Subject: Corner TV cabinet for our Mission-style range

We sell dark Mission-style oak tables and chairs, and customers keep asking for a television cabinet to match, one that stands across the corner of a room. Please design it. We expect to sell 120 a year.

Their rooms are small. The cabinet may take up 1,400 mm along each wall and come 1,250 mm out from the corner, and its top should be no higher than 850 mm. It is delivered finished, through doorways 700 mm clear, by two people, so please stay within 75 kg. A low table often stands 500 mm in front of it. Doors get left open all evening, with children running about.

Some customers keep old tube sets of 60 kg; the top must not sag more than 3 mm under one. Inside go two players, 435 mm wide, up to 320 mm deep and up to 12 kg. They must obey a remote control with everything shut, and go in without taking the cabinet apart. Their cables, with plugs up to 45 mm across, and their warmth have to get out unseen. There should also be room for 80 films in cases of 190 x 135 x 15 mm, about 0.1 kg each, with the titles readable from above.

The houses are heated, very dry in winter and damp in summer. Nothing may split or jam.

With everything open and full and no television on top, a child of 25 kg hanging on whatever sticks out must not bring it down. The owner can be asked to do one simple job at installation.

A joinery shop of five people will build it to order. They work only in wood and won't buy special tooling for one product. It should cost us no more than 1,300 dollars to make, labour included.

## Design

**What the corner and the doorway allow**

A cabinet that fills the corner to its point would be about 1,120 mm deep. It would not pass a 700 mm doorway flat, nor on its edge, because it is 730 high. So I cut the point off. The top becomes a six-sided board about 1,765 wide and 559 deep, with two edges at 90 degrees to each other for the walls and a straight back between them. The space lost behind is useful for cables.

In the corner the front edge stands 1,118 mm out. The outer feet reach furthest along the walls, 1,257 mm.

The height adds up from the floor: 75 clear, a 19 rail, 155 for drawers, a 22 rail, 415 for the bays, a 19 rail and a 25 top make 730.

**Opening it with a table in front**

One hinged door over the 582 mm middle bay would sweep further than the 500 mm to the table. Two half doors would clear it, but would stand out into the room all evening. I choose sliding doors: two panelled ones at the sides and a glazed one in the middle, on two tracks. The side doors pass in front of the glazed one with 3 mm between them.

Each door has a 6 mm tongue along its top and bottom, in tracks 7.5 wide. The lower tongue stands 5 deep on a nylon strip. The door can rise only 2 mm, so a tug does not free it. At one place, 100 mm left of the middle, the upper tracks are 4 mm deeper. There a door rises 6 mm, clears the lower track and swings out.

**Getting a player past the doors**

The price of sliding doors is a narrower way in. With the glazed door pushed fully right and the left door fully left, 360 mm of the middle bay is open. A player 320 deep goes in end first and is turned inside. Its diagonal is √(435² + 320²) = 540 mm against a 582 bay, and one corner swings out through the opening on the way. With the left door lifted out the opening is 446 mm, and a player goes straight in.

One player stands on a plywood riser on the deck, the other on a shelf with six heights. Seven slots 51 mm wide in the back, and one low in each partition, pass the plugs and the air.

**Films with their spines up**

Titles readable from above mean cases standing on their long edge, 135 high, so drawers and not shelves. Each box is 449 x 368 inside: two rows of 24 cases, 96 in both drawers. There is 138 mm above the drawer bottom, which leaves 3 over the cases.

Wooden runners would be cheaper, but they stick in damp summers and leave the rear cases under the deck. I take bought ball-bearing slides, 400 long with full extension, rated 100 kg a pair. A child, the films and the drawer's own 5 kg make about 35 kg, but a rating is for a spread load, and a child hangs at the front. That is too much for the common slides of 45 kg. The heavier ones need 19.1 to 19.6 mm a side; the box leaves 19.35, and is 13 mm narrower for it.

**A heavy set on wood that moves**

The top is edge-glued oak with its grain along the front. It rests on a front rail and a rear stretcher, which bear on the partitions. For 590 N in the middle:

- Across the 330 mm gap between the rails it bends about 0.6 mm (600 mm of board width, 1,000 N/mm² across the grain).
- Along the 582 mm between partitions it bends about 0.9 mm (a 90 mm strip over each rail, 12,000 N/mm², the rail itself not counted).

That makes 1.5 mm in the top itself. A 19 mm top would save 3.5 kg, but the same sum gives over 3 mm. The partitions in turn stand on the deck, midway between slide bearers 520 mm apart. With 295 N on each, the deck adds about 0.5 mm (444 mm of 18 mm plywood, 8,000 N/mm²).

Oak moves some 1.5% across the grain in a year, about 6 mm between the front and rear screws. The front screws therefore fix the top, and the rear ones stand in slots with 9 mm of travel. The side and door panels float in grooves with 3 mm of room at each side, centred by foam spacers.

**Oak where it is seen, plywood where it is not**

The cost aim and the weather settle this together. Legs, rails, doors, drawer fronts and top are oak, to match the range. So are the hidden rear posts and stretcher, which are dovetailed together. Deck, partitions, shelf, riser, bottom frame and slide bearers are 18 mm plywood; back and wall panels are 6 mm. Poplar plywood, which is lighter, serves for all of these but the deck and the bearers. Plywood needs no gluing up and hardly moves, so it can be screwed all round and keep the case square. Drawer boxes are maple, with dovetails.

At 120 a year everything is sawn, planed and routed with standard cutters. That shapes the pieces:

- Mortises have round ends, and the side doors and drawer fronts share one 6.2 mm groove for panels and stub tenons.
- Plywood cut-outs have round inside corners, and the front edges of shelf and partitions get an oak lipping.
- The lower two front rails join the legs with three 8 mm dowels an end, which need only a drilling jig.

Slides, pulls, tempered pane, shelf pins, nylon strips, floor glides, the centre foot, straps and screws are bought, since the shop works only in wood. The beech dowels are bought too.

**A child on an open drawer**

With both drawers out, the cabinet's 725 N acts an estimated 155 mm behind the front feet. Films and oddments, taken as 100 N a drawer, act 185 mm in front of them. The drawer front is 404 mm out, so it takes (725 x 155 − 200 x 185) / 404 = about 187 N to tip the cabinet. A 25 kg child is 250 N. The players are left out of the sum, since they may be light.

Ballast would take the mass over the limit. Drawers 350 long would still hold 84 films, but would raise the figure only to (725 x 155 − 200 x 160) / 354 = about 227 N, still less than the child's 250. Instead a webbing strap is screwed to each rear post, 665 mm up, and the owner screws the free ends to wall studs. Together they then hold about (250 − 187) x 404 / 665 = 38 N.

**Order of assembly**

1. Bottom rail, centre stile and middle rail are glued, then the front legs with their drawer stiles.
2. Bottom frame, bearers, and the deck with its partitions go in from behind. The riser is glued to the deck once the deck is screwed down.
3. Side rails, side panels and outer legs follow, then rear posts and stretcher.
4. The top rail drops into dovetails in the legs from above.
5. Top, shelf, wall panels, back, straps, glides, centre foot and drawers follow. The doors are drawn going in before the top rail, but can be hung last, after varnishing, where the upper tracks are deeper.

**Check against the brief**

- Along each wall, 1,400: met, 1,257. Out from the corner, 1,250: met, 1,118. Height, 850: met, 730. Doorway, 700: met, 559 deep.
- Mass, 75 kg: not yet shown; the estimate is 74. Lifting out the drawers takes about 10 kg off for carrying. With the heavier plywood throughout it would be 79.8. Partitions, shelf, riser, bottom frame, back and wall panels are therefore poplar plywood, about 450 kg/m³ instead of 680: 0.0256 x 230 = 5.9 kg less, but more pull on the straps. That leaves 73.9, which is close, and slightly heavier oak would use it up. The shop's oak must be weighed and the sum done again before release, and the first cabinet must be weighed.
- Table at 500 mm: met; an open drawer with its pull raised reaches 411 beyond the top. Open doors stay within the front.
- Sag, 3 mm: may be missed, and to be tested. The sums give 2.0 for top and deck, but leave out slow creep and the give of the front rails, which span 1,174 between the legs, and of the bottom frame under the bearers. With the rails counted and creep of 60 to 80%, top and deck alone reach 1.2 x 1.6 + 0.5 x 1.8 = 2.8. The front rails have no room to give as well, so an adjustable foot is screwed under the bottom rail at the centre stile, and the carriers turn it down to the floor. Only 0.2 is left for the back of the bottom frame and for more creep, so the test must load the top for months. The give of that frame has to be calculated first; if it takes the total past 3, the frame needs a foot under its back edge too.
- Players: met for size, with the turn described. A 12 kg player bends the shelf about 0.5 mm.
- Remote control: to be tested through the smoked pane. A player on the shelf stands behind the glass; on the deck itself the door's bottom rail would hide the lowest 61 mm, and a low player might not respond. The riser there is therefore 61 mm high.
- Plugs, 45 mm: met, 51 in the slots and 46 behind the shelf. Warmth: to be tested.
- Films, 80: met, 96.
- Dry and damp seasons: room is provided, but at the top's rear screws it depends on the season of fitting; to be tested over a year. At the screws that hold the top to the upper side rails, the top moves about 1.8 at the rear pair. Holes of 6.5 mm would leave 0.85 each way, too little, so they are 8.5 mm and give it (8.5 − 4.8) / 2 = 1.85 each way. The rear slots give (14 − 4.8) / 2 = 4.6 each way, not the full 6 that a top fitted at its driest or dampest needs. Each top must therefore be fitted at the middle of its yearly moisture range, which halves both movements, or the slots must be made at least 17 long.
- Child of 25 kg: as to tipping, met only with both straps fixed to the wall. Free-standing with light players, it is missed. The slides under that load, also at one corner of the drawer, are to be tested. With 10 kg of films and oddments in the 5 kg drawer, it equals (25 x 419 + 15 x 200) / 200 = 67 kg spread, against the 100 kg for which they are rated. At one corner, though, nearly all the child's weight comes on one slide: (25 x 419 + 7.5 x 200) / 200 = 59.9 kg against 50. That is missed, so slides rated for at least 120 kg a pair must be chosen.
- Cost, 1,300 dollars: not costed, so open until wood, fittings and hours are priced, which must come before release. Plywood inside, standard cutters and bought fittings serve it; the heavier slides do not.

Other weak spots are my own trade-offs. Drawer fronts and bearers have no adjustment, so the 2 mm gaps depend on accurate machining. The side bays have no shelves. The top stands only 11 mm beyond the wall panels, so a thicker skirting board keeps it off the wall.

design.py (build123d, millimetres) builds the pieces and their assembly, and ends with product, the parts list, where each made piece names the folder of its shop programs. Its other words: bodies: what moves as one, the first standing still; joins: how the copies of a body hold; joints: a tree, each at 0 in the pose drawn; stops: copies that meet at the end of a range; order: each copy with the way it comes from, and how far; show: about six seconds of the product at work; carries: the load of its use; yearly: how many are made in a year; spec: the ratings, loads, sizes and flows of such a product. Part 1 of 2:

FILE: design.py
"""Mission-style corner TV cabinet in stained oak: three sliding doors over two drawers."""

from math import radians, sqrt, tan

from build123d import *


# Stock and joints
BOARD, PLY, THIN_PLY = 19, 18, 6
EASE = 2  # radius of the edges that a hand meets
FIT = 0.2  # glue play
TENON_T, TENON_L, MORTISE_D = 6, 18, 19
GROOVE_W, GROOVE_D = TENON_T + FIT, 12  # for panels and stub tenons
STUB_L = GROOVE_D - FIT
PANEL_T, PANEL_PLAY = GROOVE_W - 0.5, 0.7  # a floating panel's edge, and its room at the ends
SWELL, SPACER_T = 3, 4  # room at each side of a solid panel, and the foam that is squeezed into it
DOVETAIL_ANGLE, DOVETAIL_BREAK = 76, 1.5  # the socket's mouth is broken to clear the tail's round root

# Top
HEIGHT, TOP_W, TOP_D, TOP_T = 730, 1765, 559, 25
TOP_CLIP, OVERHANG, TOP_CORNER_R = 236, 25, 4
CASE_H = HEIGHT - TOP_T

# Front frame; y = 0 is the face of the front legs
OPENING, LEG_W, LEG_D, LEG_SIDE = 1174, 41, 64, 28
LEG_SECTION = [(0, 0), (LEG_W, 0), (LEG_W, LEG_SIDE), (LEG_W + LEG_SIDE - LEG_D, LEG_D), (0, LEG_D)]
GLIDE_D, GLIDE_T = 22, 3
NAIL_D, NAIL_L, NAIL_HEAD, NAIL_SUNK, NAIL_PILOT = 1.6, 20, 3.8, 1.5, (1.4, 19)  # through each glide
FRONT_FOOT, OUTER_FOOT, REAR_FOOT = (20, 13), (19, -35), (30, -25)  # where each leg takes its nailed glide
FOOT_Y, FOOT_PLATE, FOOT_PLATE_T, FOOT_SCREW_X = 30, (64, 30), 3, 22  # an adjustable foot at the centre stile; its screws pass behind the mortise
RAIL_FRONT = 3
RAIL_BACK, TOP_RAIL_BACK = 72, 110
DOWEL_D, DOWEL_L, DOWEL_IN_LEG = 8, 40, 17  # they join the lower two rails and the end stiles to the legs
RAIL_DOWEL_Y, STILE_DOWEL_Z = (13, 27, 41), (-32, 32)
BOTTOM_Z, DECK_Z, MIDDLE_RAIL_T = 94, 249, 22  # the drawer opening lies between the two heights
CENTRE_STILE_W, END_STILE_W, STILE_FRONT = 76, 29, 9
STILE_SHOULDER = 8  # beside the centre stile's tenons
STILE_H = DECK_Z - BOTTOM_Z
END_STILE_X = (OPENING - END_STILE_W) / 2
RAIL_TAIL_W, RAIL_TAIL_L, RAIL_TAIL_T, RAIL_TAIL_Y = 22, 12, 8, 27  # lapped dovetails of top rail and stretcher

# Angled sides, measured along the side from the front leg, and inward from the face of the side rail
SIDE_L, SIDE_RAIL_T, SIDE_RAIL_H = 260, 22, 62
SIDE_TENON_Z = 19  # above the rail's lower edge
SIDE_PANEL_SET = 6
SIDE_PANEL_T = 15
SIDE_GROOVE_Y = SIDE_PANEL_SET + TENON_T / 2
OUTER_LEG_T, OUTER_LEG_TOP, OUTER_LEG_FOOT = 38, 48, 82
UPPER_RAIL_H, UPPER_TENON_W = 70, 24  # behind the side panel
FLOOR_GAP = BOTTOM_Z - PLY
SIDE_GROOVE_Z = FLOOR_GAP + SIDE_RAIL_H - GROOVE_D
UPPER_RAIL_Z = CASE_H - UPPER_RAIL_H / 2

# Wall sides and back
BACK_Y, WALL_REBATE_W, WALL_REBATE_R = 516, 19, 11
POST_W, POST_D, POST_BACK, POST_CHAMFER = 74, 50, 30, 12
POST_SECTION = [(0, 0), (0, POST_CHAMFER - POST_D), (POST_CHAMFER, -POST_D), (POST_W, -POST_D), (POST_W, POST_BACK - POST_W), (POST_BACK, 0)]
STRETCHER_W = 76
DADO_D, DECK_TONGUE = 6, 8
WALL_AT = SIDE_L + OUTER_LEG_T - THIN_PLY  # inner face of a wall panel, along the side
WALL_XY = OPENING / 2 + LEG_W + LEG_SIDE + WALL_AT * sqrt(2)  # x + y on that face
BACK_W = 2 * (WALL_XY - BACK_Y)
POST_X = BACK_W / 2 - POST_BACK
WALL_START = SIDE_RAIL_T - WALL_REBATE_W
WALL_W = (BACK_Y - LEG_SIDE) * sqrt(2) - WALL_AT - WALL_START
VENT, SIDE_VENT, VENT_X, VENT_Z = (230, 51), (150, 51), 415, (330, 635)  # slots for cables and air
PLAYER_VENT_X, PLAYER_VENT_Z = 250, 405  # upright, on both sides of a player that stands on the riser
STRAP_L, STRAP_W, STRAP_T, STRAP_END, STRAP_Z = 400, 25, 1.5, 15, 665  # against tipping; the owner screws the free ends to wall studs

# Inside
# A player of 435 x 350 goes in end first and is turned in the middle bay; a deeper one goes straight in with the left door lifted out
PARTITION_X, LIPPING_T = 300, 6
PASSAGE_Y = 400  # a slot low in each partition, for cables and cool air
PARTITION_Z = DECK_Z + PLY - DADO_D
PARTITION_H = CASE_H - BOARD - PARTITION_Z
SHELF_W, SHELF_Y = 2 * PARTITION_X - PLY - 5, (84, 470)  # cables drop behind it
PIN_D, PIN_Y, PIN_Z, PIN_PITCH, PIN_COUNT = 6, (115, 435), 552, 32, 6  # shelf pins on the 32 mm system
PIN_NOTCH_L, PIN_NOTCH_W, PIN_NOTCH_D = 10, 7, 5  # the shelf drops over its pins, so that it cannot slide off them
SHELF_Z = PIN_Z + PIN_D / 2 - PIN_NOTCH_D
BEARER_L = 432
WINDOW, WINDOW_Y, WINDOW_R = (460, 340), 280, 25  # in the bottom frame, under each drawer

# Sliding doors
DOOR_W, DOOR_H, DOOR_FRAME, DOOR_REVEAL = 382, 404, 55, 3
RUNNER_T, RUNNER_H, TRACK_W = 6, 10, 7.5  # the tongues along top and bottom have room to tilt in their tracks
TRACK_D, LINER_W, LINER_T = 6, 7, 1  # a door stands 5 deep in its track, on a nylon liner, and can rise only 2
LIFT_X, LIFT_D, LIFT_ROOM = -100, 10, 10  # the upper tracks are deeper at one place, where a door lifts and swings out
SIDE_DOOR_BACK, GLAZED_DOOR_BACK = 26, 48  # the side doors pass in front of the glazed one
DOOR_X = (OPENING - DOOR_W) / 2 - DOOR_REVEAL
TRACK_Y, TRACK_Z = [back - RUNNER_T / 2 for back in (SIDE_DOOR_BACK, GLAZED_DOOR_BACK)], DECK_Z + MIDDLE_RAIL_T - TRACK_D
DOOR_Z = TRACK_Z + LINER_T + RUNNER_H + DOOR_H / 2
FIELD_W, FIELD_H = DOOR_W - 2 * DOOR_FRAME, DOOR_H - 2 * DOOR_FRAME
ARCH_R, ARCH_X, ARCH_CROWN = 1500, 181, 5  # the crown lies toward the cabinet's middle, above the field
ARCH_RAIL_W = 86
SPACER_L, DOOR_SPACER_Y, SIDE_SPACER_Z = 20, (-90, 90), (250, 580)
LIGHT_W, LIGHT_H = 356, 300  # the glazed opening
GLAZED_STILE_W = 38  # its outer edge lies behind a side door
GLAZED_W, GLAZED_RAIL_W = LIGHT_W + 2 * GLAZED_STILE_W, (DOOR_H - LIGHT_H) / 2
RISER_W, RISER_Y, RISER_H = 435, (84, 384), DOOR_Z - LIGHT_H / 2 - DECK_Z - PLY  # it lifts the lower player to the pane's lower edge
REBATE_W, REBATE_D, GLASS_T = 9, 11, 3
GLASS_BED, STRIP_T = 2, 3  # room round the pane, and the foam that is squeezed into it
GLASS_W, GLASS_H = LIGHT_W + 2 * (REBATE_W - GLASS_BED), LIGHT_H + 2 * (REBATE_W - GLASS_BED)
GLAZED_TENON_L, GLAZED_TENON_W, GLAZED_MORTISE_D = 10, 26, 10.5
MULLION_W, MULLION_X, MULLION_Y = 12, 114, 87
MULLION_T, MULLION_LAP, NOTCH_R = BOARD - REBATE_D, 5, 3

# Drawers
DRAWER_OPENING = (OPENING - CENTRE_STILE_W) / 2 - END_STILE_W
DRAWER_X, DRAWER_Z = (CENTRE_STILE_W + DRAWER_OPENING) / 2, (BOTTOM_Z + DECK_Z) / 2
DRAWER_GAP, DRAWER_FRAME = 2, 44
DRAWER_FIELD_W = DRAWER_OPENING - 2 * (DRAWER_GAP + DRAWER_FRAME)
DRAWER_FIELD_H = STILE_H - 2 * (DRAWER_GAP + DRAWER_FRAME)
BOX_FRONT = STILE_FRONT + BOARD
SLIDE_H, SLIDE_L, SLIDE_DEEP, SLIDE_T = 53, 400, 19.1, 1.5  # side-mounted 53 mm heavy-duty ball-bearing slide
SLIDE_ROOM = SLIDE_DEEP + 0.25  # the slide spreads to fill 19.1 to 19.6 a side, and binds in less
SLIDE_MIDDLE_H, SLIDE_DRAWER_H, SLIDE_BALL, SLIDE_BALL_Z, SLIDE_HOLE = 42.2, 31.4, 4.8, 10.5, 4.5
SLIDE_PILOT = 2.8
SLIDE_MIDDLE_WEB, SLIDE_LUG_Y = 3.8, (6, 11)
SLIDE_FRONT_LUG, SLIDE_REAR_LUG = (-6, -2), (-10 - SLIDE_L / 2, -6 - SLIDE_L / 2)  # they meet at the end of each stage
SLIDE_CASE_HOLES, SLIDE_DRAWER_HOLES, SLIDE_HEAD = (37, 197, 357), (35, 200, 365), 3.25
BOX_W, BOX_L, BOX_H, BOX_T = DRAWER_OPENING - 2 * SLIDE_ROOM, SLIDE_L, 148, 16  # it takes DVD cases on edge, 135 high
TAIL_W, TAIL_L, TAIL_T, TAIL_PITCH, TAIL_COUNT = 14, 10, 8, 25, 6  # half-blind dovetails
SEAT_D = 1.5  # the sides are clamped against these rebates in front and back, which set the box's width
TAIL_Y = [TAIL_PITCH * (n - (TAIL_COUNT - 1) / 2) for n in range(TAIL_COUNT)]
BOX_GROOVE_Y = TAIL_Y[0] - 1  # as low as the lowest tail hides it

# Pulls
PULL_L, PULL_W, PULL_T = 110, 32, 3
SQUARE, SQUARE_PITCH, SQUARES_X = 3.5, 6, 42  # a grid of sunk squares at each end of the plate
BOSS_W, BOSS_H, BOSS_POINT, PIVOT_H = 14, 14, 4, 10
DOOR_PIVOT, DRAWER_PIVOT = 19, 3  # above the middle of the plate
DOOR_BAIL, DRAWER_BAIL = (32, 44, 4), (48, 39, 5.5)  # width, drop and thickness
BAIL_TOP = 26
PULL_CENTRES, PULL_POST_D, PULL_POST_L, PULL_POST_HOLE = 56, 6, 9, 6.5  # M4 posts behind the plate

# Screws
CASE_SCREW, PANEL_SCREW, FRONT_SCREW, SLIDE_SCREW, TOP_SCREW = (4, 40), (3.5, 20), (4, 30), (4, 16), (4.8, 38)
TOP_SCREW_X, TOP_SCREW_Y = (-470, -150, 150, 470), (84, BACK_Y - STRETCHER_W / 2)
TOP_SLOT, WASHER_D, WASHER_T = (14, 5.5), 20, 1.2  # slots at the back let the top swell
WING_SCREW, WING_SCREW_X, WING_HOLE = (4.8, 90), (60, 215), 8.5  # up through the upper side rails, in holes that let the top swell
WING_WASHER_D, WING_WASHER_T = 15, 1
BEARER_X = [hand * DRAWER_X + side * (DRAWER_OPENING + PLY) / 2 for hand in (-1, 1) for side in (-1, 1)]
BEARER_SCREW_Y = (120, 400)
PARTITION_SCREW_Y, RAIL_SCREW_Y = (150, 440), (97, TOP_SCREW_Y[1])
SIDE_SCREW_Z = (UPPER_RAIL_Z - 20, UPPER_RAIL_Z + 20)
EDGE_SCREW_Z, WALL_SCREW_EDGE = (150, 310, 470, 625), 10
ROW_SCREW_Z = (BOTTOM_Z - PLY / 2, DECK_Z + PLY / 2, CASE_H - BOARD / 2)
BACK_SCREW_X = (-475, -285, -95, 95, 285, 475)
FRONT_SCREW_X, FRONT_SCREW_Y = 180, 52
BRAD_D, BRAD_L, BRAD_PITCH, BRAD_PILOT = 1.2, 20, 180, 1

BOTH = (-1, 1)  # left, right
UP, DOWN, FRONT, REAR = (0, 0, 1), (0, 0, -1), (0, -1, 0), (0, 1, 0)
BEVEL = Pos(LEG_W, LEG_SIDE) * Rot(0, 0, 45)  # the angled side's axes, in the right front leg
DOWELS = [(y, z) for z in (BOTTOM_Z - BOARD / 2, (DECK_Z + TRACK_Z) / 2) for y in RAIL_DOWEL_Y] + [(STILE_FRONT + BOARD / 2, DRAWER_Z + z) for z in STILE_DOWEL_Z]


def face_at(point, normal, along=None):
    return Plane(point, x_dir=along, z_dir=normal).location


def side_frame(hand):
    return Pos(hand * (OPENING / 2 + LEG_W), LEG_SIDE) * Rot(0, 0, 45 * hand)


def wall_frame(hand):
    """On the floor, under the middle of a wall panel's inner face; y points to the wall."""
    return side_frame(hand) * Pos(hand * WALL_AT, WALL_START + WALL_W / 2) * Rot(0, 0, -90 * hand)


def span(size, middle=0):
    return middle - size / 2, middle + size / 2


# Features


def block(x, y, z, mode=Mode.ADD):
    with Locations((sum(x) / 2, sum(y) / 2, sum(z) / 2)):
        Box(abs(x[1] - x[0]), abs(y[1] - y[0]), abs(z[1] - z[0]), mode=mode)


def rebate(x, y, z):
    block(x, y, z, Mode.SUBTRACT)


def mortise(place, width, depth):
    """A routed slot with round ends, for a tenon of that width along the place's x."""
    with BuildSketch(place) as slot:
        SlotCenterToCenter(width, GROOVE_W)
    extrude(slot.sketch, -depth, mode=Mode.SUBTRACT)


def socket(place, width, depth, reach):
    """A dovetail socket; the place lies on the board's face at its end, with x pointing into the board."""
    slope = 1 / tan(radians(DOVETAIL_ANGLE))
    waist = width / 2 - (depth - DOVETAIL_BREAK) * slope
    outline = [(width / 2, -depth), (waist, -DOVETAIL_BREAK), (waist + DOVETAIL_BREAK, 0)]
    with BuildPart() as cutter:
        with BuildSketch(Plane.YZ):
            Polygon(*outline, *[(-y, z) for y, z in reversed(outline)], align=None)
        extrude(amount=reach)
        with BuildSketch(Plane.YZ.offset(reach)):
            Polygon((0, -depth), *outline, (0, 0), align=None)
        revolve(axis=Axis((reach, 0, 0), DOWN), revolution_arc=180)
    add(place * cutter.part, mode=Mode.SUBTRACT)


def tails(length, ys, z, width, depth, thickness):
    """Dovetails on both ends of a board, from the height z upward."""
    tip = (width - FIT) / 2
    root = tip - depth / tan(radians(DOVETAIL_ANGLE))
    with BuildSketch(Plane.XY.offset(z)) as outline:
        with Locations(*[Pos(end * length / 2, y) * Rot(0, 0, 90 - 90 * end) for end in BOTH for y in ys]):
            Polygon((0, -root), (depth - FIT, -tip), (depth - FIT, tip), (0, root), align=None)
    extrude(outline.sketch, thickness, dir=UP)


def drill(places, d, depth):
    with Locations(*places):
        Cylinder(d / 2, depth, align=(Align.CENTER, Align.CENTER, Align.MAX), mode=Mode.SUBTRACT)


def pilots(places, screw, through):
    """Pilot holes for screws that first pass through a piece of that thickness."""
    drill(places, round(0.7 * screw[0], 1), screw[1] - through + 1)


def countersunk(places, screw, through):
    d = screw[0]
    drill(places, d + 0.5, through)
    with Locations(*places):
        Cone(d / 2, d, d / 2, align=(Align.CENTER, Align.CENTER, Align.MAX), mode=Mode.SUBTRACT)


def dowel_holes(places):
    """For the end of a dowel that stands out of a leg."""
    drill(places, DOWEL_D, DOWEL_L - DOWEL_IN_LEG + 1)


def glide_hole(foot):
    drill([face_at((*foot, GLIDE_T), DOWN)], *NAIL_PILOT)


def mirrored(part):
    with BuildPart() as other_hand:
        add(part)
        mirror(about=Plane.YZ, mode=Mode.REPLACE)
    return other_hand.part


def board(length, width, thickness):
    with BuildPart() as plain:
        block(span(length), span(width), (0, thickness))
    return plain.part


# The case

WING_SCREWS = [side_frame(hand) * face_at((hand * x, SIDE_RAIL_T + BOARD / 2, 0), DOWN) for hand in BOTH for x in WING_SCREW_X]


def make_top():
    """Edge-glued from boards that run along the front."""
    with BuildPart() as top:
        with BuildSketch():
            half = [(TOP_W / 2 - TOP_CLIP, -OVERHANG), (TOP_W / 2, TOP_CLIP - OVERHANG), (TOP_W / 2 + TOP_CLIP - TOP_D, TOP_D - OVERHANG)]
            Polygon(*half, *[(-x, y) for x, y in reversed(half)], align=None)
            fillet(vertices(), TOP_CORNER_R)
        extrude(amount=TOP_T)
        fillet(edges().filter_by(Plane.XY), EASE)
        pilots([face_at((x, y, 0), DOWN) for x in TOP_SCREW_X for y in TOP_SCREW_Y], TOP_SCREW, BOARD)
        pilots(WING_SCREWS, WING_SCREW, UPPER_RAIL_H + WING_WASHER_T)
    return top.part


def make_right_front_leg():
    with BuildPart() as leg:
        with BuildSketch(Plane.XY.offset(GLIDE_T)):
            Polygon(*LEG_SECTION, align=None)
        extrude(amount=CASE_H - GLIDE_T)
        fillet(edges().filter_by(Axis.Z).group_by(Axis.Y)[0], EASE)
        drill([face_at((0, y, z), (-1, 0, 0)) for y, z in DOWELS], DOWEL_D, DOWEL_IN_LEG + 1)
        socket(face_at((0, RAIL_TAIL_Y, CASE_H), (-1, 0, 0), DOWN), RAIL_TAIL_W, RAIL_TAIL_L, RAIL_TAIL_T)
        side_joints(BEVEL, (1, 0, 0))
        mortise(BEVEL * face_at((0, SIDE_RAIL_T + BOARD / 2, UPPER_RAIL_Z), (1, 0, 0), UP), UPPER_TENON_W, GROOVE_D)
        glide_hole(FRONT_FOOT)
    return leg.part


def side_joints(place, normal):
    """A leg's mortise for the side rail, and above it the groove for the side panel."""
    for low, high, depth in ((FLOOR_GAP + SIDE_TENON_Z, SIDE_GROOVE_Z, MORTISE_D), (SIDE_GROOVE_Z, CASE_H, GROOVE_D)):
        mortise(place * face_at((0, SIDE_GROOVE_Y, (low + high) / 2), normal, UP), high - low, depth)


def make_left_front_leg():
    return mirrored(make_right_front_leg())


def make_right_outer_leg():
    with BuildPart() as leg:
        with BuildSketch(Plane.YZ):
            Polygon((SIDE_RAIL_T, GLIDE_T), (SIDE_RAIL_T, CASE_H), (SIDE_RAIL_T - OUTER_LEG_TOP, CASE_H), (SIDE_RAIL_T - OUTER_LEG_FOOT, GLIDE_T), align=None)
        extrude(amount=OUTER_LEG_T)
        fillet(edges().sort_by(SortBy.LENGTH)[-2:], EASE)
        side_joints(Pos(), (-1, 0, 0))
        with BuildSketch(Plane.YZ.offset(OUTER_LEG_T)):
            with Locations((WALL_START, FLOOR_GAP - WALL_REBATE_R)):
                RectangleRounded(OUTER_LEG_TOP, CASE_H, WALL_REBATE_R, align=Align.MIN)
        extrude(amount=-THIN_PLY, mode=Mode.SUBTRACT)
        pilots([face_at((OUTER_LEG_T - THIN_PLY, WALL_START + WALL_SCREW_EDGE, z), (1, 0, 0)) for z in EDGE_SCREW_Z], PANEL_SCREW, THIN_PLY)
        pilots([face_at((OUTER_LEG_T / 2, SIDE_RAIL_T, z), REAR) for z in SIDE_SCREW_Z], CASE_SCREW, BOARD)
        glide_hole(OUTER_FOOT)
    return leg.part


def make_left_outer_leg():
    return mirrored(make_right_outer_leg())


def make_right_rear_post():
    with BuildPart() as post:
        with BuildSketch(Plane.XY.offset(GLIDE_T)):
            Polygon(*POST_SECTION, align=None)
        extrude(amount=CASE_H - GLIDE_T)
        for z in ROW_SCREW_Z[:2]:
            rebate((0, POST_W), (-POST_D, DADO_D - POST_D), span(PLY + FIT, z))
        socket(face_at((0, (POST_CHAMFER - POST_D) / 2, CASE_H), (-1, 0, 0), DOWN), RAIL_TAIL_W, RAIL_TAIL_L, RAIL_TAIL_T)
        pilots([face_at((POST_BACK / 2, 0, z), REAR) for z in EDGE_SCREW_Z], PANEL_SCREW, THIN_PLY)
        pilots([Pos(POST_BACK, 0) * Rot(0, 0, -45) * face_at((WALL_SCREW_EDGE, 0, z), REAR) for z in EDGE_SCREW_Z], PANEL_SCREW, THIN_PLY)
        pilots([face_at((POST_BACK / 2, 0, STRAP_Z), REAR)], TOP_SCREW, THIN_PLY + STRAP_T + WASHER_T)
        glide_hole(REAR_FOOT)
    return post.part


def make_left_rear_post():
    return mirrored(make_right_rear_post())

def front_rail(thickness, stile_face, normal, tongue_z, dowel_z):
    """Dowelled to the front legs, mortised for the centre stile and grooved behind for a plywood floor."""
    with BuildPart() as rail:
        block(span(OPENING), (RAIL_FRONT, RAIL_BACK), (0, thickness))
        fillet(edges().filter_by(Axis.X).group_by(Axis.Y)[0], EASE)
        dowel_holes([face_at((hand * OPENING / 2, y, dowel_z), (hand, 0, 0)) for hand in BOTH for y in RAIL_DOWEL_Y])
        rebate(span(OPENING), (RAIL_BACK - DECK_TONGUE, RAIL_BACK), span(GROOVE_W, tongue_z))
        mortise(face_at((0, STILE_FRONT + BOARD / 2, stile_face), normal, (1, 0, 0)), CENTRE_STILE_W - 2 * STILE_SHOULDER, GROOVE_D)
    return rail.part


def tracks(z):
    for y in TRACK_Y:
        rebate(span(OPENING), span(TRACK_W, y), z)


def make_bottom_rail():
    with BuildPart() as rail:
        add(front_rail(BOARD, BOARD, UP, BOARD - PLY / 2, BOARD / 2))
        pilots([face_at((hand * FOOT_SCREW_X, FOOT_Y, 0), DOWN) for hand in BOTH], SLIDE_SCREW, FOOT_PLATE_T)
    return rail.part


def make_middle_rail():
    with BuildPart() as rail:
        add(front_rail(MIDDLE_RAIL_T, 0, DOWN, PLY / 2, (MIDDLE_RAIL_T - TRACK_D) / 2))
        tracks((MIDDLE_RAIL_T - TRACK_D, MIDDLE_RAIL_T))
    return rail.part

def make_top_rail():
    """Dovetailed into the legs from above; it carries the upper tracks."""
    with BuildPart() as rail:
        block(span(OPENING), (RAIL_FRONT, TOP_RAIL_BACK), (0, BOARD))
        fillet(edges().filter_by(Axis.X).group_by(Axis.Y)[0].sort_by(Axis.Z)[0], EASE)
        tracks((0, TRACK_D))
        with BuildSketch():
            for y, door_w in zip(TRACK_Y, (DOOR_W, GLAZED_W)):
                with Locations((LIFT_X, y)):
                    SlotCenterToCenter(door_w + LIFT_ROOM, TRACK_W)
        extrude(amount=LIFT_D, mode=Mode.SUBTRACT)
        tails(OPENING, [RAIL_TAIL_Y], BOARD - RAIL_TAIL_T, RAIL_TAIL_W, RAIL_TAIL_L, RAIL_TAIL_T)
        drill([Pos(x, TOP_SCREW_Y[0], BOARD) for x in TOP_SCREW_X], TOP_SCREW[0] + 0.5, BOARD)
        countersunk([Pos(hand * PARTITION_X, RAIL_SCREW_Y[0], BOARD) for hand in BOTH], CASE_SCREW, BOARD)
    return rail.part


def make_stretcher():
    with BuildPart() as rail:
        block(span(2 * POST_X), (BACK_Y - STRETCHER_W, BACK_Y), (0, BOARD))
        tails(2 * POST_X, [BACK_Y + (POST_CHAMFER - POST_D) / 2], BOARD - RAIL_TAIL_T, RAIL_TAIL_W, RAIL_TAIL_L, RAIL_TAIL_T)
        with BuildSketch(), Locations(*[(x, TOP_SCREW_Y[1]) for x in TOP_SCREW_X]):
            SlotOverall(*TOP_SLOT, rotation=90)
        extrude(amount=BOARD, mode=Mode.SUBTRACT)
        countersunk([Pos(hand * PARTITION_X, RAIL_SCREW_Y[1], BOARD) for hand in BOTH], CASE_SCREW, BOARD)
        pilots([face_at((x, BACK_Y, BOARD / 2), REAR) for x in BACK_SCREW_X], PANEL_SCREW, THIN_PLY)
    return rail.part


def make_centre_stile():
    with BuildPart() as stile:
        block(span(STILE_H), span(CENTRE_STILE_W), (0, BOARD))
        block(span(STILE_H + 2 * STUB_L), span(CENTRE_STILE_W - 2 * STILE_SHOULDER), span(TENON_T, BOARD / 2))
    return stile.part


def make_end_stile():
    """Glued and dowelled along the leg; the middle rail bears on its upper end."""
    with BuildPart() as stile:
        block(span(STILE_H), span(END_STILE_W), (0, BOARD))
        dowel_holes([face_at((x, -END_STILE_W / 2, BOARD / 2), FRONT) for x in STILE_DOWEL_Z])
    return stile.part


def make_side_rail():
    with BuildPart() as rail:
        block(span(SIDE_L), (0, SIDE_RAIL_T), (0, SIDE_RAIL_H))
        fillet(edges().filter_by(Axis.X).group_by(Axis.Y)[0], EASE)
        rebate(span(SIDE_L), span(GROOVE_W, SIDE_GROOVE_Y), (SIDE_RAIL_H - GROOVE_D, SIDE_RAIL_H))
        block(span(SIDE_L + 2 * TENON_L), span(TENON_T, SIDE_GROOVE_Y), (SIDE_TENON_Z, SIDE_RAIL_H - GROOVE_D))
    return rail.part


def make_upper_side_rail():
    """Tenoned into the front leg and lapped on the outer leg; turned over for the left side."""
    with BuildPart() as rail:
        block((0, WALL_AT), (0, BOARD), span(UPPER_RAIL_H))
        block((-STUB_L, 0), span(TENON_T, BOARD / 2), span(UPPER_TENON_W))
        drill([Pos(x, BOARD / 2, UPPER_RAIL_H / 2) for x in WING_SCREW_X], WING_HOLE, UPPER_RAIL_H)
        countersunk([face_at((SIDE_L + OUTER_LEG_T / 2, BOARD, z - UPPER_RAIL_Z), REAR) for z in SIDE_SCREW_Z], CASE_SCREW, BOARD)
    return rail.part


def make_side_panel():
    """Edge-glued; it stands in the side rail's groove and floats in the legs'."""
    with BuildPart() as panel:
        height = CASE_H - SIDE_GROOVE_Z - PANEL_PLAY
        block(span(SIDE_L + 2 * (GROOVE_D - SWELL)), (0, PANEL_T), (0, height))
        block(span(SIDE_L - 2 * SWELL), (0, SIDE_PANEL_T), (GROOVE_D + PANEL_PLAY, height))
    return panel.part


def case_floor():
    """Six-sided plywood with a tongue in front, notched for the rear posts."""
    inside = OPENING / 2 + LEG_W - LEG_SIDE - SIDE_RAIL_T * sqrt(2)  # x - y along the side
    front, notch = RAIL_BACK - DECK_TONGUE + FIT, BACK_Y - POST_D + DADO_D
    half = [(inside + front, front), ((WALL_XY + inside) / 2, (WALL_XY - inside) / 2), (WALL_XY - notch, notch), (POST_X, notch), (POST_X, BACK_Y)]
    with BuildPart() as floor:
        with BuildSketch():
            Polygon(*half, *[(-x, y) for x, y in reversed(half)], align=None)
            fillet(vertices().group_by(Axis.Y)[-2].sort_by(Axis.X)[1:3], POST_CHAMFER - DADO_D)
        extrude(amount=PLY)
        for z in ((0, (PLY - TENON_T) / 2), ((PLY + TENON_T) / 2, PLY)):
            rebate(span(TOP_W), (front, RAIL_BACK), z)
        edge = [face_at((x, BACK_Y, PLY / 2), REAR) for x in BACK_SCREW_X] + [wall_frame(hand) * face_at((0, 0, PLY / 2), REAR) for hand in BOTH]
        pilots(edge, PANEL_SCREW, THIN_PLY)
    return floor.part


def make_bottom_frame():
    with BuildPart() as bottom:
        add(case_floor())
        with BuildSketch(), Locations(*[(hand * DRAWER_X, WINDOW_Y) for hand in BOTH]):
            RectangleRounded(*WINDOW, WINDOW_R)
        extrude(amount=PLY, mode=Mode.SUBTRACT)
        countersunk([face_at((x, y, 0), DOWN) for x in BEARER_X for y in BEARER_SCREW_Y], CASE_SCREW, PLY)
    return bottom.part


def make_deck():
    with BuildPart() as deck:
        add(case_floor())
        for hand in BOTH:
            rebate(span(PLY + FIT, hand * PARTITION_X), (RAIL_BACK, BACK_Y), (PLY - DADO_D, PLY))
        countersunk([Pos(x, y, PLY) for x in BEARER_X for y in BEARER_SCREW_Y], CASE_SCREW, PLY)
        countersunk([face_at((hand * PARTITION_X, y, 0), DOWN) for hand in BOTH for y in PARTITION_SCREW_Y], CASE_SCREW, PLY)
    return deck.part


def make_bearer():
    with BuildPart() as bearer:
        block(span(PLY), (BOX_FRONT, BOX_FRONT + BEARER_L), span(STILE_H))
        pilots([face_at((0, y, end * STILE_H / 2), (0, 0, end)) for end in BOTH for y in BEARER_SCREW_Y], CASE_SCREW, PLY)
        drill([face_at((PLY / 2, BOX_FRONT + y, 0), (1, 0, 0)) for y in SLIDE_CASE_HOLES], SLIDE_PILOT, PLY)
    return bearer.part


def make_partition():
    with BuildPart() as partition:
        block(span(PLY), (RAIL_BACK + LIPPING_T, BACK_Y), (0, PARTITION_H))
        with BuildSketch(Plane.YZ), Locations((PASSAGE_Y, VENT_Z[0] - PARTITION_Z)):
            SlotOverall(*SIDE_VENT)
        extrude(amount=PLY, both=True, mode=Mode.SUBTRACT)
        heights = [PIN_Z - PARTITION_Z - n * PIN_PITCH for n in range(PIN_COUNT)]
        drill([face_at((PLY / 2, y, z), (1, 0, 0)) for y in PIN_Y for z in heights], PIN_D, PLY)
        pilots([face_at((0, y, 0), DOWN) for y in PARTITION_SCREW_Y], CASE_SCREW, PLY - DADO_D)
        pilots([Pos(0, y, PARTITION_H) for y in RAIL_SCREW_Y], CASE_SCREW, BOARD)
    return partition.part


def make_partition_lipping():
    return board(PARTITION_H, PLY, LIPPING_T)


def make_shelf():
    with BuildPart() as shelf:
        block(span(SHELF_W), SHELF_Y, (0, PLY))
        with BuildSketch(), Locations(*[(hand * SHELF_W / 2, y) for hand in BOTH for y in PIN_Y]):
            SlotOverall(2 * PIN_NOTCH_L, PIN_NOTCH_W)
        extrude(amount=PIN_NOTCH_D, mode=Mode.SUBTRACT)
    return shelf.part


def make_shelf_lipping():
    return board(SHELF_W, PLY, LIPPING_T)


def make_riser_board():
    return board(RISER_W, RISER_Y[1] - RISER_Y[0], PLY)


def make_riser_side():
    return board(PLY, RISER_Y[1] - RISER_Y[0], RISER_H - PLY)


WALL_SCREWS = [
    face_at((x, THIN_PLY, z), REAR)
    for x, z in [(side * (WALL_W / 2 - WALL_SCREW_EDGE), z) for side in BOTH for z in EDGE_SCREW_Z] + [(0, z) for z in ROW_SCREW_Z[:2]]
]
BACK_SCREWS = [
    face_at((x, THIN_PLY, z), REAR)
    for x, z in [(side * (BACK_W - POST_BACK) / 2, z) for side in BOTH for z in EDGE_SCREW_Z] + [(x, z) for z in ROW_SCREW_Z for x in BACK_SCREW_X]
]
STRAPS = [face_at((hand * (BACK_W - POST_BACK) / 2, THIN_PLY, STRAP_Z), REAR, DOWN) for hand in BOTH]


def make_wall_panel():
    with BuildPart() as panel:
        block(span(WALL_W), (0, THIN_PLY), (FLOOR_GAP, CASE_H))
        countersunk(WALL_SCREWS, PANEL_SCREW, THIN_PLY)
    return panel.part


def make_back():
    with BuildPart() as back:
        block(span(BACK_W), (0, THIN_PLY), (FLOOR_GAP, CASE_H))
        with BuildSketch(Plane.XZ):
            with Locations((0, VENT_Z[1]), *[Location((hand * PLAYER_VENT_X, PLAYER_VENT_Z), 90) for hand in BOTH]):
                SlotOverall(*VENT)
            with Locations(*[(hand * VENT_X, z) for hand in BOTH for z in VENT_Z]):
                SlotOverall(*SIDE_VENT)
        extrude(amount=-THIN_PLY, mode=Mode.SUBTRACT)
        drill(STRAPS, TOP_SCREW[0] + 0.5, THIN_PLY)
        countersunk(BACK_SCREWS, PANEL_SCREW, THIN_PLY)
    return back.part


# Doors and drawer fronts: a frame piece runs along x, from its inner edge at y = 0, with its back on z = 0

GROOVE_Z = span(GROOVE_W, BOARD / 2)
BRADS = [face_at((end * BRAD_PITCH / 2, 0, (REBATE_D - GLASS_T) / 2), FRONT) for end in BOTH]
PULL_HOLES = [Pos(end * PULL_CENTRES / 2, 0) for end in BOTH]


def frame_rail(length, y):
    block(span(length), y, (0, BOARD))
    block(span(length + 2 * STUB_L), y, span(TENON_T, BOARD / 2))


def door_stile_blank(width):
    block(span(DOOR_H), (0, width), (0, BOARD))
    fillet(edges().filter_by(Axis.X).group_by(Axis.Z)[-1].sort_by(Axis.Y)[-1], EASE)
    block(span(DOOR_H + 2 * RUNNER_H), (0, width), (0, RUNNER_T))


def make_door_stile():
    with BuildPart() as stile:
        door_stile_blank(DOOR_FRAME)
        rebate(span(DOOR_H), (0, GROOVE_D), GROOVE_Z)
    return stile.part


def make_pull_stile():
    with BuildPart() as stile:
        add(make_door_stile())
        drill([hole * Pos(0, DOOR_FRAME / 2, BOARD) for hole in PULL_HOLES], PULL_POST_HOLE, PULL_POST_L + 1)
        with Locations(*[hole * face_at((0, DOOR_FRAME / 2, 0), DOWN) for hole in PULL_HOLES]):
            CounterSinkHole(4.5 / 2, 9 / 2, counter_sink_angle=90)  # for ISO 10642 M4
    return stile.part


def make_door_rail():
    with BuildPart() as rail:
        frame_rail(FIELD_W, (0, DOOR_FRAME))
        block(span(FIELD_W), (DOOR_FRAME, DOOR_FRAME + RUNNER_H), (0, RUNNER_T))
        rebate(span(DOOR_W), (0, GROOVE_D), GROOVE_Z)
    return rail.part


def make_right_arch_rail():
    """Glued by its tenons only; the panel's groove leaves the wider one under 75 across the grain."""
    with BuildPart() as rail:
        frame_rail(FIELD_W, (DOOR_FRAME - ARCH_RAIL_W, DOOR_FRAME))
        block(span(FIELD_W), (DOOR_FRAME, DOOR_FRAME + RUNNER_H), (0, RUNNER_T))
        with Locations((-ARCH_X, ARCH_CROWN - ARCH_R, BOARD / 2)):
            Cylinder(ARCH_R, BOARD, mode=Mode.SUBTRACT)
            Cylinder(ARCH_R + GROOVE_D, GROOVE_W, mode=Mode.SUBTRACT)
    return rail.part


def make_left_arch_rail():
    return mirrored(make_right_arch_rail())


def make_door_panel():
    """Edge-glued; turned over for the left door."""
    with BuildPart() as panel:
        with BuildSketch():
            with Locations((0, -FIELD_H / 2 - GROOVE_D)):
                Rectangle(FIELD_W + 2 * (GROOVE_D - SWELL), DOOR_H, align=(Align.CENTER, Align.MIN))
            with Locations((-ARCH_X, FIELD_H / 2 + ARCH_CROWN - ARCH_R)):
                Circle(ARCH_R + GROOVE_D - PANEL_PLAY, mode=Mode.INTERSECT)
        extrude(amount=PANEL_T / 2, both=True)
    return panel.part


def mullion_notches(pitch):
    with BuildSketch(Plane.XY.offset(REBATE_D)) as notches:
        with GridLocations(2 * pitch, 0, 2, 1):
            RectangleRounded(MULLION_W + FIT, 2 * (MULLION_LAP + NOTCH_R), NOTCH_R)
    extrude(notches.sketch, MULLION_T / 2, mode=Mode.SUBTRACT)


def make_glazed_stile():
    with BuildPart() as stile:
        door_stile_blank(GLAZED_STILE_W)
        rebate(span(DOOR_H + 2 * RUNNER_H), (0, REBATE_W), (0, REBATE_D))
        for end in BOTH:
            place = face_at((end * (DOOR_H - GLAZED_RAIL_W) / 2, REBATE_W, REBATE_D - GROOVE_W / 2), FRONT, (1, 0, 0))
            mortise(place, GLAZED_TENON_W, GLAZED_MORTISE_D)
        mullion_notches(MULLION_Y)
        drill(BRADS, BRAD_PILOT, BRAD_L)
    return stile.part


def make_glazed_rail():
    with BuildPart() as rail:
        shoulders = LIGHT_W + 2 * REBATE_W
        block(span(LIGHT_W), (0, GLAZED_RAIL_W), (REBATE_D, BOARD))
        block(span(shoulders), (REBATE_W, GLAZED_RAIL_W), (0, REBATE_D))
        block(span(shoulders), (GLAZED_RAIL_W, GLAZED_RAIL_W + RUNNER_H), (0, RUNNER_T))
        block(span(shoulders + 2 * GLAZED_TENON_L), span(GLAZED_TENON_W, GLAZED_RAIL_W / 2), (REBATE_D - TENON_T, REBATE_D))
        mullion_notches(MULLION_X)
        drill(BRADS, BRAD_PILOT, BRAD_L)
    return rail.part


def mullion(length, crossing, half_lap):
    with BuildPart() as bar:
        block(span(length), span(MULLION_W), (0, MULLION_T))
        block(span(length + 2 * MULLION_LAP), span(MULLION_W), (0, MULLION_T / 2))
        for end in BOTH:
            rebate(span(MULLION_W + FIT, end * crossing), span(MULLION_W), half_lap)
    return bar.part


def make_level_mullion():
    return mullion(LIGHT_W, MULLION_X, (0, MULLION_T / 2))


def make_upright_mullion():
    return mullion(LIGHT_H, MULLION_Y, (MULLION_T / 2, MULLION_T))


def bead(length):
    with BuildPart() as strip:
        block(span(length - FIT), (0, REBATE_W), (0, REBATE_D - GLASS_T))
        drill(BRADS, BRAD_PILOT, REBATE_W)
    return strip.part


def make_level_bead():
    return bead(LIGHT_W + 2 * REBATE_W)


def make_upright_bead():
    return bead(LIGHT_H)


def make_drawer_front_stile():
    with BuildPart() as stile:
        block(span(STILE_H - 2 * DRAWER_GAP), (0, DRAWER_FRAME), (0, BOARD))
        rebate(span(STILE_H), (0, GROOVE_D), GROOVE_Z)
    return stile.part


def make_drawer_lower_rail():
    with BuildPart() as rail:
        frame_rail(DRAWER_FIELD_W, (0, DRAWER_FRAME))
        rebate(span(DRAWER_OPENING), (0, GROOVE_D), GROOVE_Z)
    return rail.part


def make_drawer_upper_rail():
    with BuildPart() as rail:
        add(make_drawer_lower_rail())
        pilots([face_at((end * FRONT_SCREW_X, FRONT_SCREW_Y - DRAWER_FIELD_H / 2, 0), DOWN) for end in BOTH], FRONT_SCREW, BOX_T)
    return rail.part


def make_drawer_panel():
    """Flush with the frame behind, so that the pull's screws clamp it to the box."""
    with BuildPart() as panel:
        block(span(DRAWER_FIELD_W + 2 * (GROOVE_D - PANEL_PLAY)), span(DRAWER_FIELD_H + 2 * (GROOVE_D - PANEL_PLAY)), span(PANEL_T, BOARD / 2))
        block(span(DRAWER_FIELD_W - 2 * PANEL_PLAY), span(DRAWER_FIELD_H - 2 * PANEL_PLAY), (0, BOARD / 2))
        with Locations(*PULL_HOLES):
            Hole(PULL_POST_HOLE / 2)
    return panel.part

# Drawer boxes: a wall runs along x, with its inner face on z = 0; the bottom's groove lies in the lowest tail


def make_box_side():
    with BuildPart() as side:
        shoulders = BOX_L - 2 * (BOX_T - SEAT_D)
        block(span(shoulders), span(BOX_H), (-BOX_T, 0))
        tails(shoulders, TAIL_Y, -BOX_T, TAIL_W, TAIL_L, TAIL_T)
        rebate(span(BOX_L), span(GROOVE_W, BOX_GROOVE_Y), (-DADO_D, 0))
        drill([Pos(x - BOX_L / 2, 0) for x in SLIDE_DRAWER_HOLES], SLIDE_PILOT, BOX_T)
    return side.part


def make_box_back():
    with BuildPart() as wall:
        block(span(BOX_W), span(BOX_H), (-BOX_T, 0))
        for end in BOTH:
            rebate(span(BOX_T, end * (BOX_W - BOX_T) / 2), span(BOX_H), (-SEAT_D, 0))
            for y in TAIL_Y:
                socket(face_at((end * BOX_W / 2, y, -SEAT_D), UP, (-end, 0, 0)), TAIL_W, TAIL_L, TAIL_T)
        rebate(span(BOX_W), span(GROOVE_W, BOX_GROOVE_Y), (-DADO_D, 0))
    return wall.part


def make_box_front():
    with BuildPart() as wall:
        add(make_box_back())
        drill(PULL_HOLES, 4.5, BOX_T)
        countersunk([Pos(end * FRONT_SCREW_X, FRONT_SCREW_Y) for end in BOTH], FRONT_SCREW, BOX_T)
    return wall.part


def make_box_bottom():
    inset = 2 * (BOX_T - DADO_D + PANEL_PLAY)
    return board(BOX_W - inset, BOX_L - inset, THIN_PLY)


# Bought parts


def make_glass():
    return board(GLASS_W, GLASS_H, GLASS_T)

def make_glazing_strip():
    with BuildPart() as strip:
        block(span(GLASS_W + 2 * GLASS_BED), span(GLASS_H + 2 * GLASS_BED), (0, GLASS_T))
        rebate(span(GLASS_W + 2 * (GLASS_BED - STRIP_T)), span(GLASS_H + 2 * (GLASS_BED - STRIP_T)), (0, GLASS_T))
    return strip.part


def make_spacer():
    return board(SPACER_T, SPACER_L, TENON_T)


def make_track_liner():
    return board(OPENING - 1, LINER_W, LINER_T)


def make_strap():
    with BuildPart() as strap:
        block((-STRAP_END, STRAP_L - STRAP_END), span(STRAP_W), (0, STRAP_T))
        drill([Pos(x, 0, STRAP_T) for x in (0, STRAP_L - 2 * STRAP_END)], TOP_SCREW[0] + 0.5, STRAP_T)
    return strap.part


def pull_plate(angle, pivot, bail):
    with BuildPart() as plate:
        with BuildSketch():
            Rectangle(PULL_L, PULL_W, rotation=angle)
        extrude(amount=PULL_T)
        chamfer(edges().group_by(Axis.Z)[-1], 0.6)
        with BuildSketch(Plane.XY.offset(PULL_T)):
            with PolarLocations(SQUARES_X, 2, angle), GridLocations(SQUARE_PITCH, SQUARE_PITCH, 3, 4):
                Rectangle(SQUARE, SQUARE)
        extrude(amount=-PULL_T / 2, mode=Mode.SUBTRACT)
        block(span(BOSS_W), span(BOSS_W, pivot), (0, BOSS_H))
        for z, width in ((BOSS_H, BOSS_W), (BOSS_H + BOSS_POINT, 1)):
            with BuildSketch(Plane.XY.offset(z)), Locations((0, pivot)):
                Rectangle(width, width)
        loft()
        drill([face_at((BOSS_W / 2, pivot, PIVOT_H), (1, 0, 0))], bail[2] + 0.4, BOSS_W)
        posts = [Rot(0, 0, angle) * hole * face_at((0, 0, -PULL_POST_L), DOWN) for hole in PULL_HOLES]
        with Locations(*posts):
            Cylinder(PULL_POST_D / 2, PULL_POST_L, align=(Align.CENTER, Align.CENTER, Align.MAX))
        drill(posts, 4, PULL_POST_L)
    return plate.part


def pull_bail(width, drop, d):
    with BuildPart() as bail:
        with BuildLine() as ring:
            half = [(BAIL_TOP / 2, 0), (width / 2 - 2, -0.5 * drop), (width / 2 + 1, 2 - drop)]
            FilletPolyline(*half, (0, -drop), *[(-x, y) for x, y in reversed(half)], radius=6, close=True)
        with BuildSketch(Plane.YZ):
            Circle(d / 2)
        sweep(path=ring.wire())
    return bail.part


def make_door_pull_plate():
    return pull_plate(90, DOOR_PIVOT, DOOR_BAIL)


def make_drawer_pull_plate():
    return pull_plate(0, DRAWER_PIVOT, DRAWER_BAIL)


def make_door_bail():
    return pull_bail(*DOOR_BAIL)


def make_drawer_bail():
    return pull_bail(*DRAWER_BAIL)


def slide_channel(height, web, lip, turned, back, front):
    inward = SLIDE_T if web < lip else -SLIDE_T
    block((back, front), span(height), (web, lip))
    fillet(edges().filter_by(Axis.X).group_by(Axis.Z)[0 if web < lip else -1], SLIDE_T)
    rebate((back, front), span(height - 2 * SLIDE_T - 2 * turned), (web + inward, lip))
    rebate((back, front), span(height - 2 * SLIDE_T), (web + inward, lip - inward))


def slide_balls(heights, x, length, mode):
    with Locations(*[Location((x, side * (heights - 2 * SLIDE_T) / 4, SLIDE_BALL_Z), (0, 90, 0)) for side in BOTH]):
        Cylinder(SLIDE_BALL / 2 + (0.05 if mode == Mode.SUBTRACT else 0), length, mode=mode)


def make_slide_case_rail():
    with BuildPart() as rail:
        slide_channel(SLIDE_H, 0, SLIDE_DEEP - 1.8, 1.5, -SLIDE_L, 0)
        slide_balls(SLIDE_H + SLIDE_MIDDLE_H, -SLIDE_L / 2, SLIDE_L, Mode.SUBTRACT)
        block((-SLIDE_L, SLIDE_T - SLIDE_L), span(SLIDE_H / 3), (0, SLIDE_DEEP - 3))  # the stop at the back
        block(SLIDE_FRONT_LUG, SLIDE_LUG_Y, (0, 3))
        drill([Pos(-x, 0, SLIDE_T) for x in SLIDE_CASE_HOLES], SLIDE_HOLE, SLIDE_T)
    return rail.part


def make_slide_middle_rail():
    with BuildPart() as rail:
        slide_channel(SLIDE_MIDDLE_H, SLIDE_MIDDLE_WEB, SLIDE_DEEP - 1.4, 1.5, 3 - SLIDE_L, -1)
        block(SLIDE_REAR_LUG, SLIDE_LUG_Y, (1.8, SLIDE_MIDDLE_WEB))
        block(SLIDE_FRONT_LUG, SLIDE_LUG_Y, (SLIDE_MIDDLE_WEB, 10))
        drill([Pos(-x, 0, SLIDE_DEEP) for x in SLIDE_CASE_HOLES], 10, SLIDE_DEEP)
        slide_balls(SLIDE_H + SLIDE_MIDDLE_H, -0.74 * SLIDE_L, 0.44 * SLIDE_L, Mode.ADD)
        slide_balls(SLIDE_MIDDLE_H + SLIDE_DRAWER_H, -0.26 * SLIDE_L, 0.44 * SLIDE_L, Mode.ADD)
    return rail.part


def make_slide_drawer_rail():
    with BuildPart() as rail:
        slide_channel(SLIDE_DRAWER_H, SLIDE_ROOM, 6, 0, 3 - SLIDE_L, 0)
        slide_balls(SLIDE_MIDDLE_H + SLIDE_DRAWER_H, -SLIDE_L / 2, SLIDE_L, Mode.SUBTRACT)
        block(SLIDE_REAR_LUG, SLIDE_LUG_Y, (6, SLIDE_ROOM))
        drill([Pos(-x, 0, SLIDE_ROOM) for x in SLIDE_DRAWER_HOLES], SLIDE_HOLE, SLIDE_T)
    return rail.part


def turned(*outline):
    with BuildPart() as part:
        with BuildSketch(Plane.XZ):
            Polygon(*outline, align=None)
        revolve(axis=Axis.Z)
    return part.part


def wood_screw(d, length):
    return turned((0, 0), (d, 0), (d / 2, -d / 2), (d / 2, 1.2 * d - length), (0.15, -length), (0, -length))


def pan_screw(d, length, head_d, head_h, point):
    head = [(0, head_h), (head_d / 3, head_h), (head_d / 2, head_h / 2), (head_d / 2, 0)]
    return turned(*head, (d / 2, 0), (d / 2, point - length), (d / 2 - point / 2, -length), (0, -length))


def make_door_pull_screw():
    return turned((0, 0), (4.48, 0), (2, -2.48), (2, -16), (0, -16))


def make_washer(d=WASHER_D, thickness=WASHER_T):
    return turned((2.65, 0), (d / 2, 0), (d / 2, thickness), (2.65, thickness))


def make_dowel():
    with BuildPart() as dowel:
        Cylinder(DOWEL_D / 2, DOWEL_L)
        chamfer(edges().filter_by(GeomType.CIRCLE), 1)
        with PolarLocations(DOWEL_D / 2, 16, 360 / 32):
            Cylinder(0.4, DOWEL_L, mode=Mode.SUBTRACT)  # flutes for the glue
    return dowel.part


def make_brad():
    return turned((0, 0), (0.9, 0), (0.9, -0.6), (BRAD_D / 2, -1.3), (BRAD_D / 2, 2 - BRAD_L), (0, -BRAD_L))


def make_shelf_pin():
    return turned((0, -7.5), (PIN_D / 2, -7.5), (PIN_D / 2, 0), (4, 0), (4, 1.5), (PIN_D / 2, 1.5), (PIN_D / 2, 8.5), (0, 8.5))


def make_glide():
    bore = [(NAIL_D / 2, GLIDE_T), (NAIL_D / 2, NAIL_SUNK), (NAIL_HEAD / 2 + FIT, NAIL_SUNK), (NAIL_HEAD / 2 + FIT, 0)]
    return turned((GLIDE_D / 2 - 1, 0), (GLIDE_D / 2, 1), (GLIDE_D / 2, GLIDE_T), *bore)


def make_glide_nail():
    return turned((0, 0.6), (NAIL_HEAD / 2, 0.6), (NAIL_HEAD / 2, 0), (NAIL_D / 2, 0), (NAIL_D / 2, 3 - NAIL_L), (0, -NAIL_L))


def make_centre_foot():
    """Shown turned down to the floor."""
    under = BOTTOM_Z - BOARD - FOOT_PLATE_T
    with BuildPart() as foot:
        add(turned((0, 0), (15, 0), (15, 5), (5, 5), (5, 20), (8, 20), (8, under), (0, under)))
        with BuildSketch(Plane.XY.offset(under)):
            SlotOverall(*FOOT_PLATE)
        extrude(amount=FOOT_PLATE_T)
        countersunk([face_at((hand * FOOT_SCREW_X, 0, under), DOWN) for hand in BOTH], SLIDE_SCREW, FOOT_PLATE_T)
    return foot.part


# Places; a door's or drawer front's origin is the middle of its back, with z toward the room

FACING = Plane.XZ.location
DOORS = [Pos(hand * DOOR_X, SIDE_DOOR_BACK, DOOR_Z) * FACING for hand in BOTH]
GLAZED = Pos(0, GLAZED_DOOR_BACK, DOOR_Z) * FACING
DRAWERS = [Pos(hand * DRAWER_X, BOX_FRONT, DRAWER_Z) * FACING for hand in BOTH]
DOOR_PULLS = [door * Pos(-hand * (DOOR_W - DOOR_FRAME) / 2, 0, BOARD) for hand, door in zip(BOTH, DOORS)]
DRAWER_PULLS = [drawer * Pos(0, 0, (BOARD + PANEL_T) / 2) for drawer in DRAWERS]
DOOR_BAILS = [pull * Pos(0, DOOR_PIVOT, PIVOT_H) for pull in DOOR_PULLS]
DRAWER_BAILS = [pull * Pos(0, DRAWER_PIVOT, PIVOT_H) for pull in DRAWER_PULLS]
BOX_ENDS = [[drawer * face_at((0, 0, (end - 1) * BOX_L / 2 - end * BOX_T), (0, 0, -end), (-end, 0, 0)) for drawer in DRAWERS] for end in BOTH]
SLIDES = [drawer * face_at((side * DRAWER_OPENING / 2, 0, 0), (-side, 0, 0), UP) for drawer in DRAWERS for side in BOTH]


def edge(angle, opening):
    """A frame piece's place beside an opening: 0 above, 90 left, 180 below, -90 right."""
    return Rot(0, 0, angle) * Pos(0, opening / 2)


if __name__ == "__main__":
    on_end = Rot(0, 0, 90)
    case_screw, panel_screw, slide_screw = wood_screw(*CASE_SCREW), wood_screw(*PANEL_SCREW), wood_screw(*SLIDE_SCREW)
    top_screw, wing_screw = (pan_screw(*screw, 9.1, 4, 3.8) for screw in (TOP_SCREW, WING_SCREW))
    spacer, brad, glide, dowel, washer = make_spacer(), make_brad(), make_glide(), make_dowel(), make_washer()
    bearer, case_rail, middle_rail, drawer_rail = make_bearer(), make_slide_case_rail(), make_slide_middle_rail(), make_slide_drawer_rail()
    feet = [leg * Pos(hand * x, y) for hand in BOTH for leg, (x, y) in (
        (Pos(hand * OPENING / 2, 0), FRONT_FOOT), (side_frame(hand) * Pos(hand * SIDE_L, 0), OUTER_FOOT), (Pos(hand * POST_X, BACK_Y), REAR_FOOT))]
    assembly = Compound(children=[
        Pos(0, 0, CASE_H) * make_top(),  # Top-1
        Pos(-OPENING / 2, 0) * make_left_front_leg(),  # Left front leg-1
        Pos(OPENING / 2, 0) * make_right_front_leg(),  # Right front leg-1
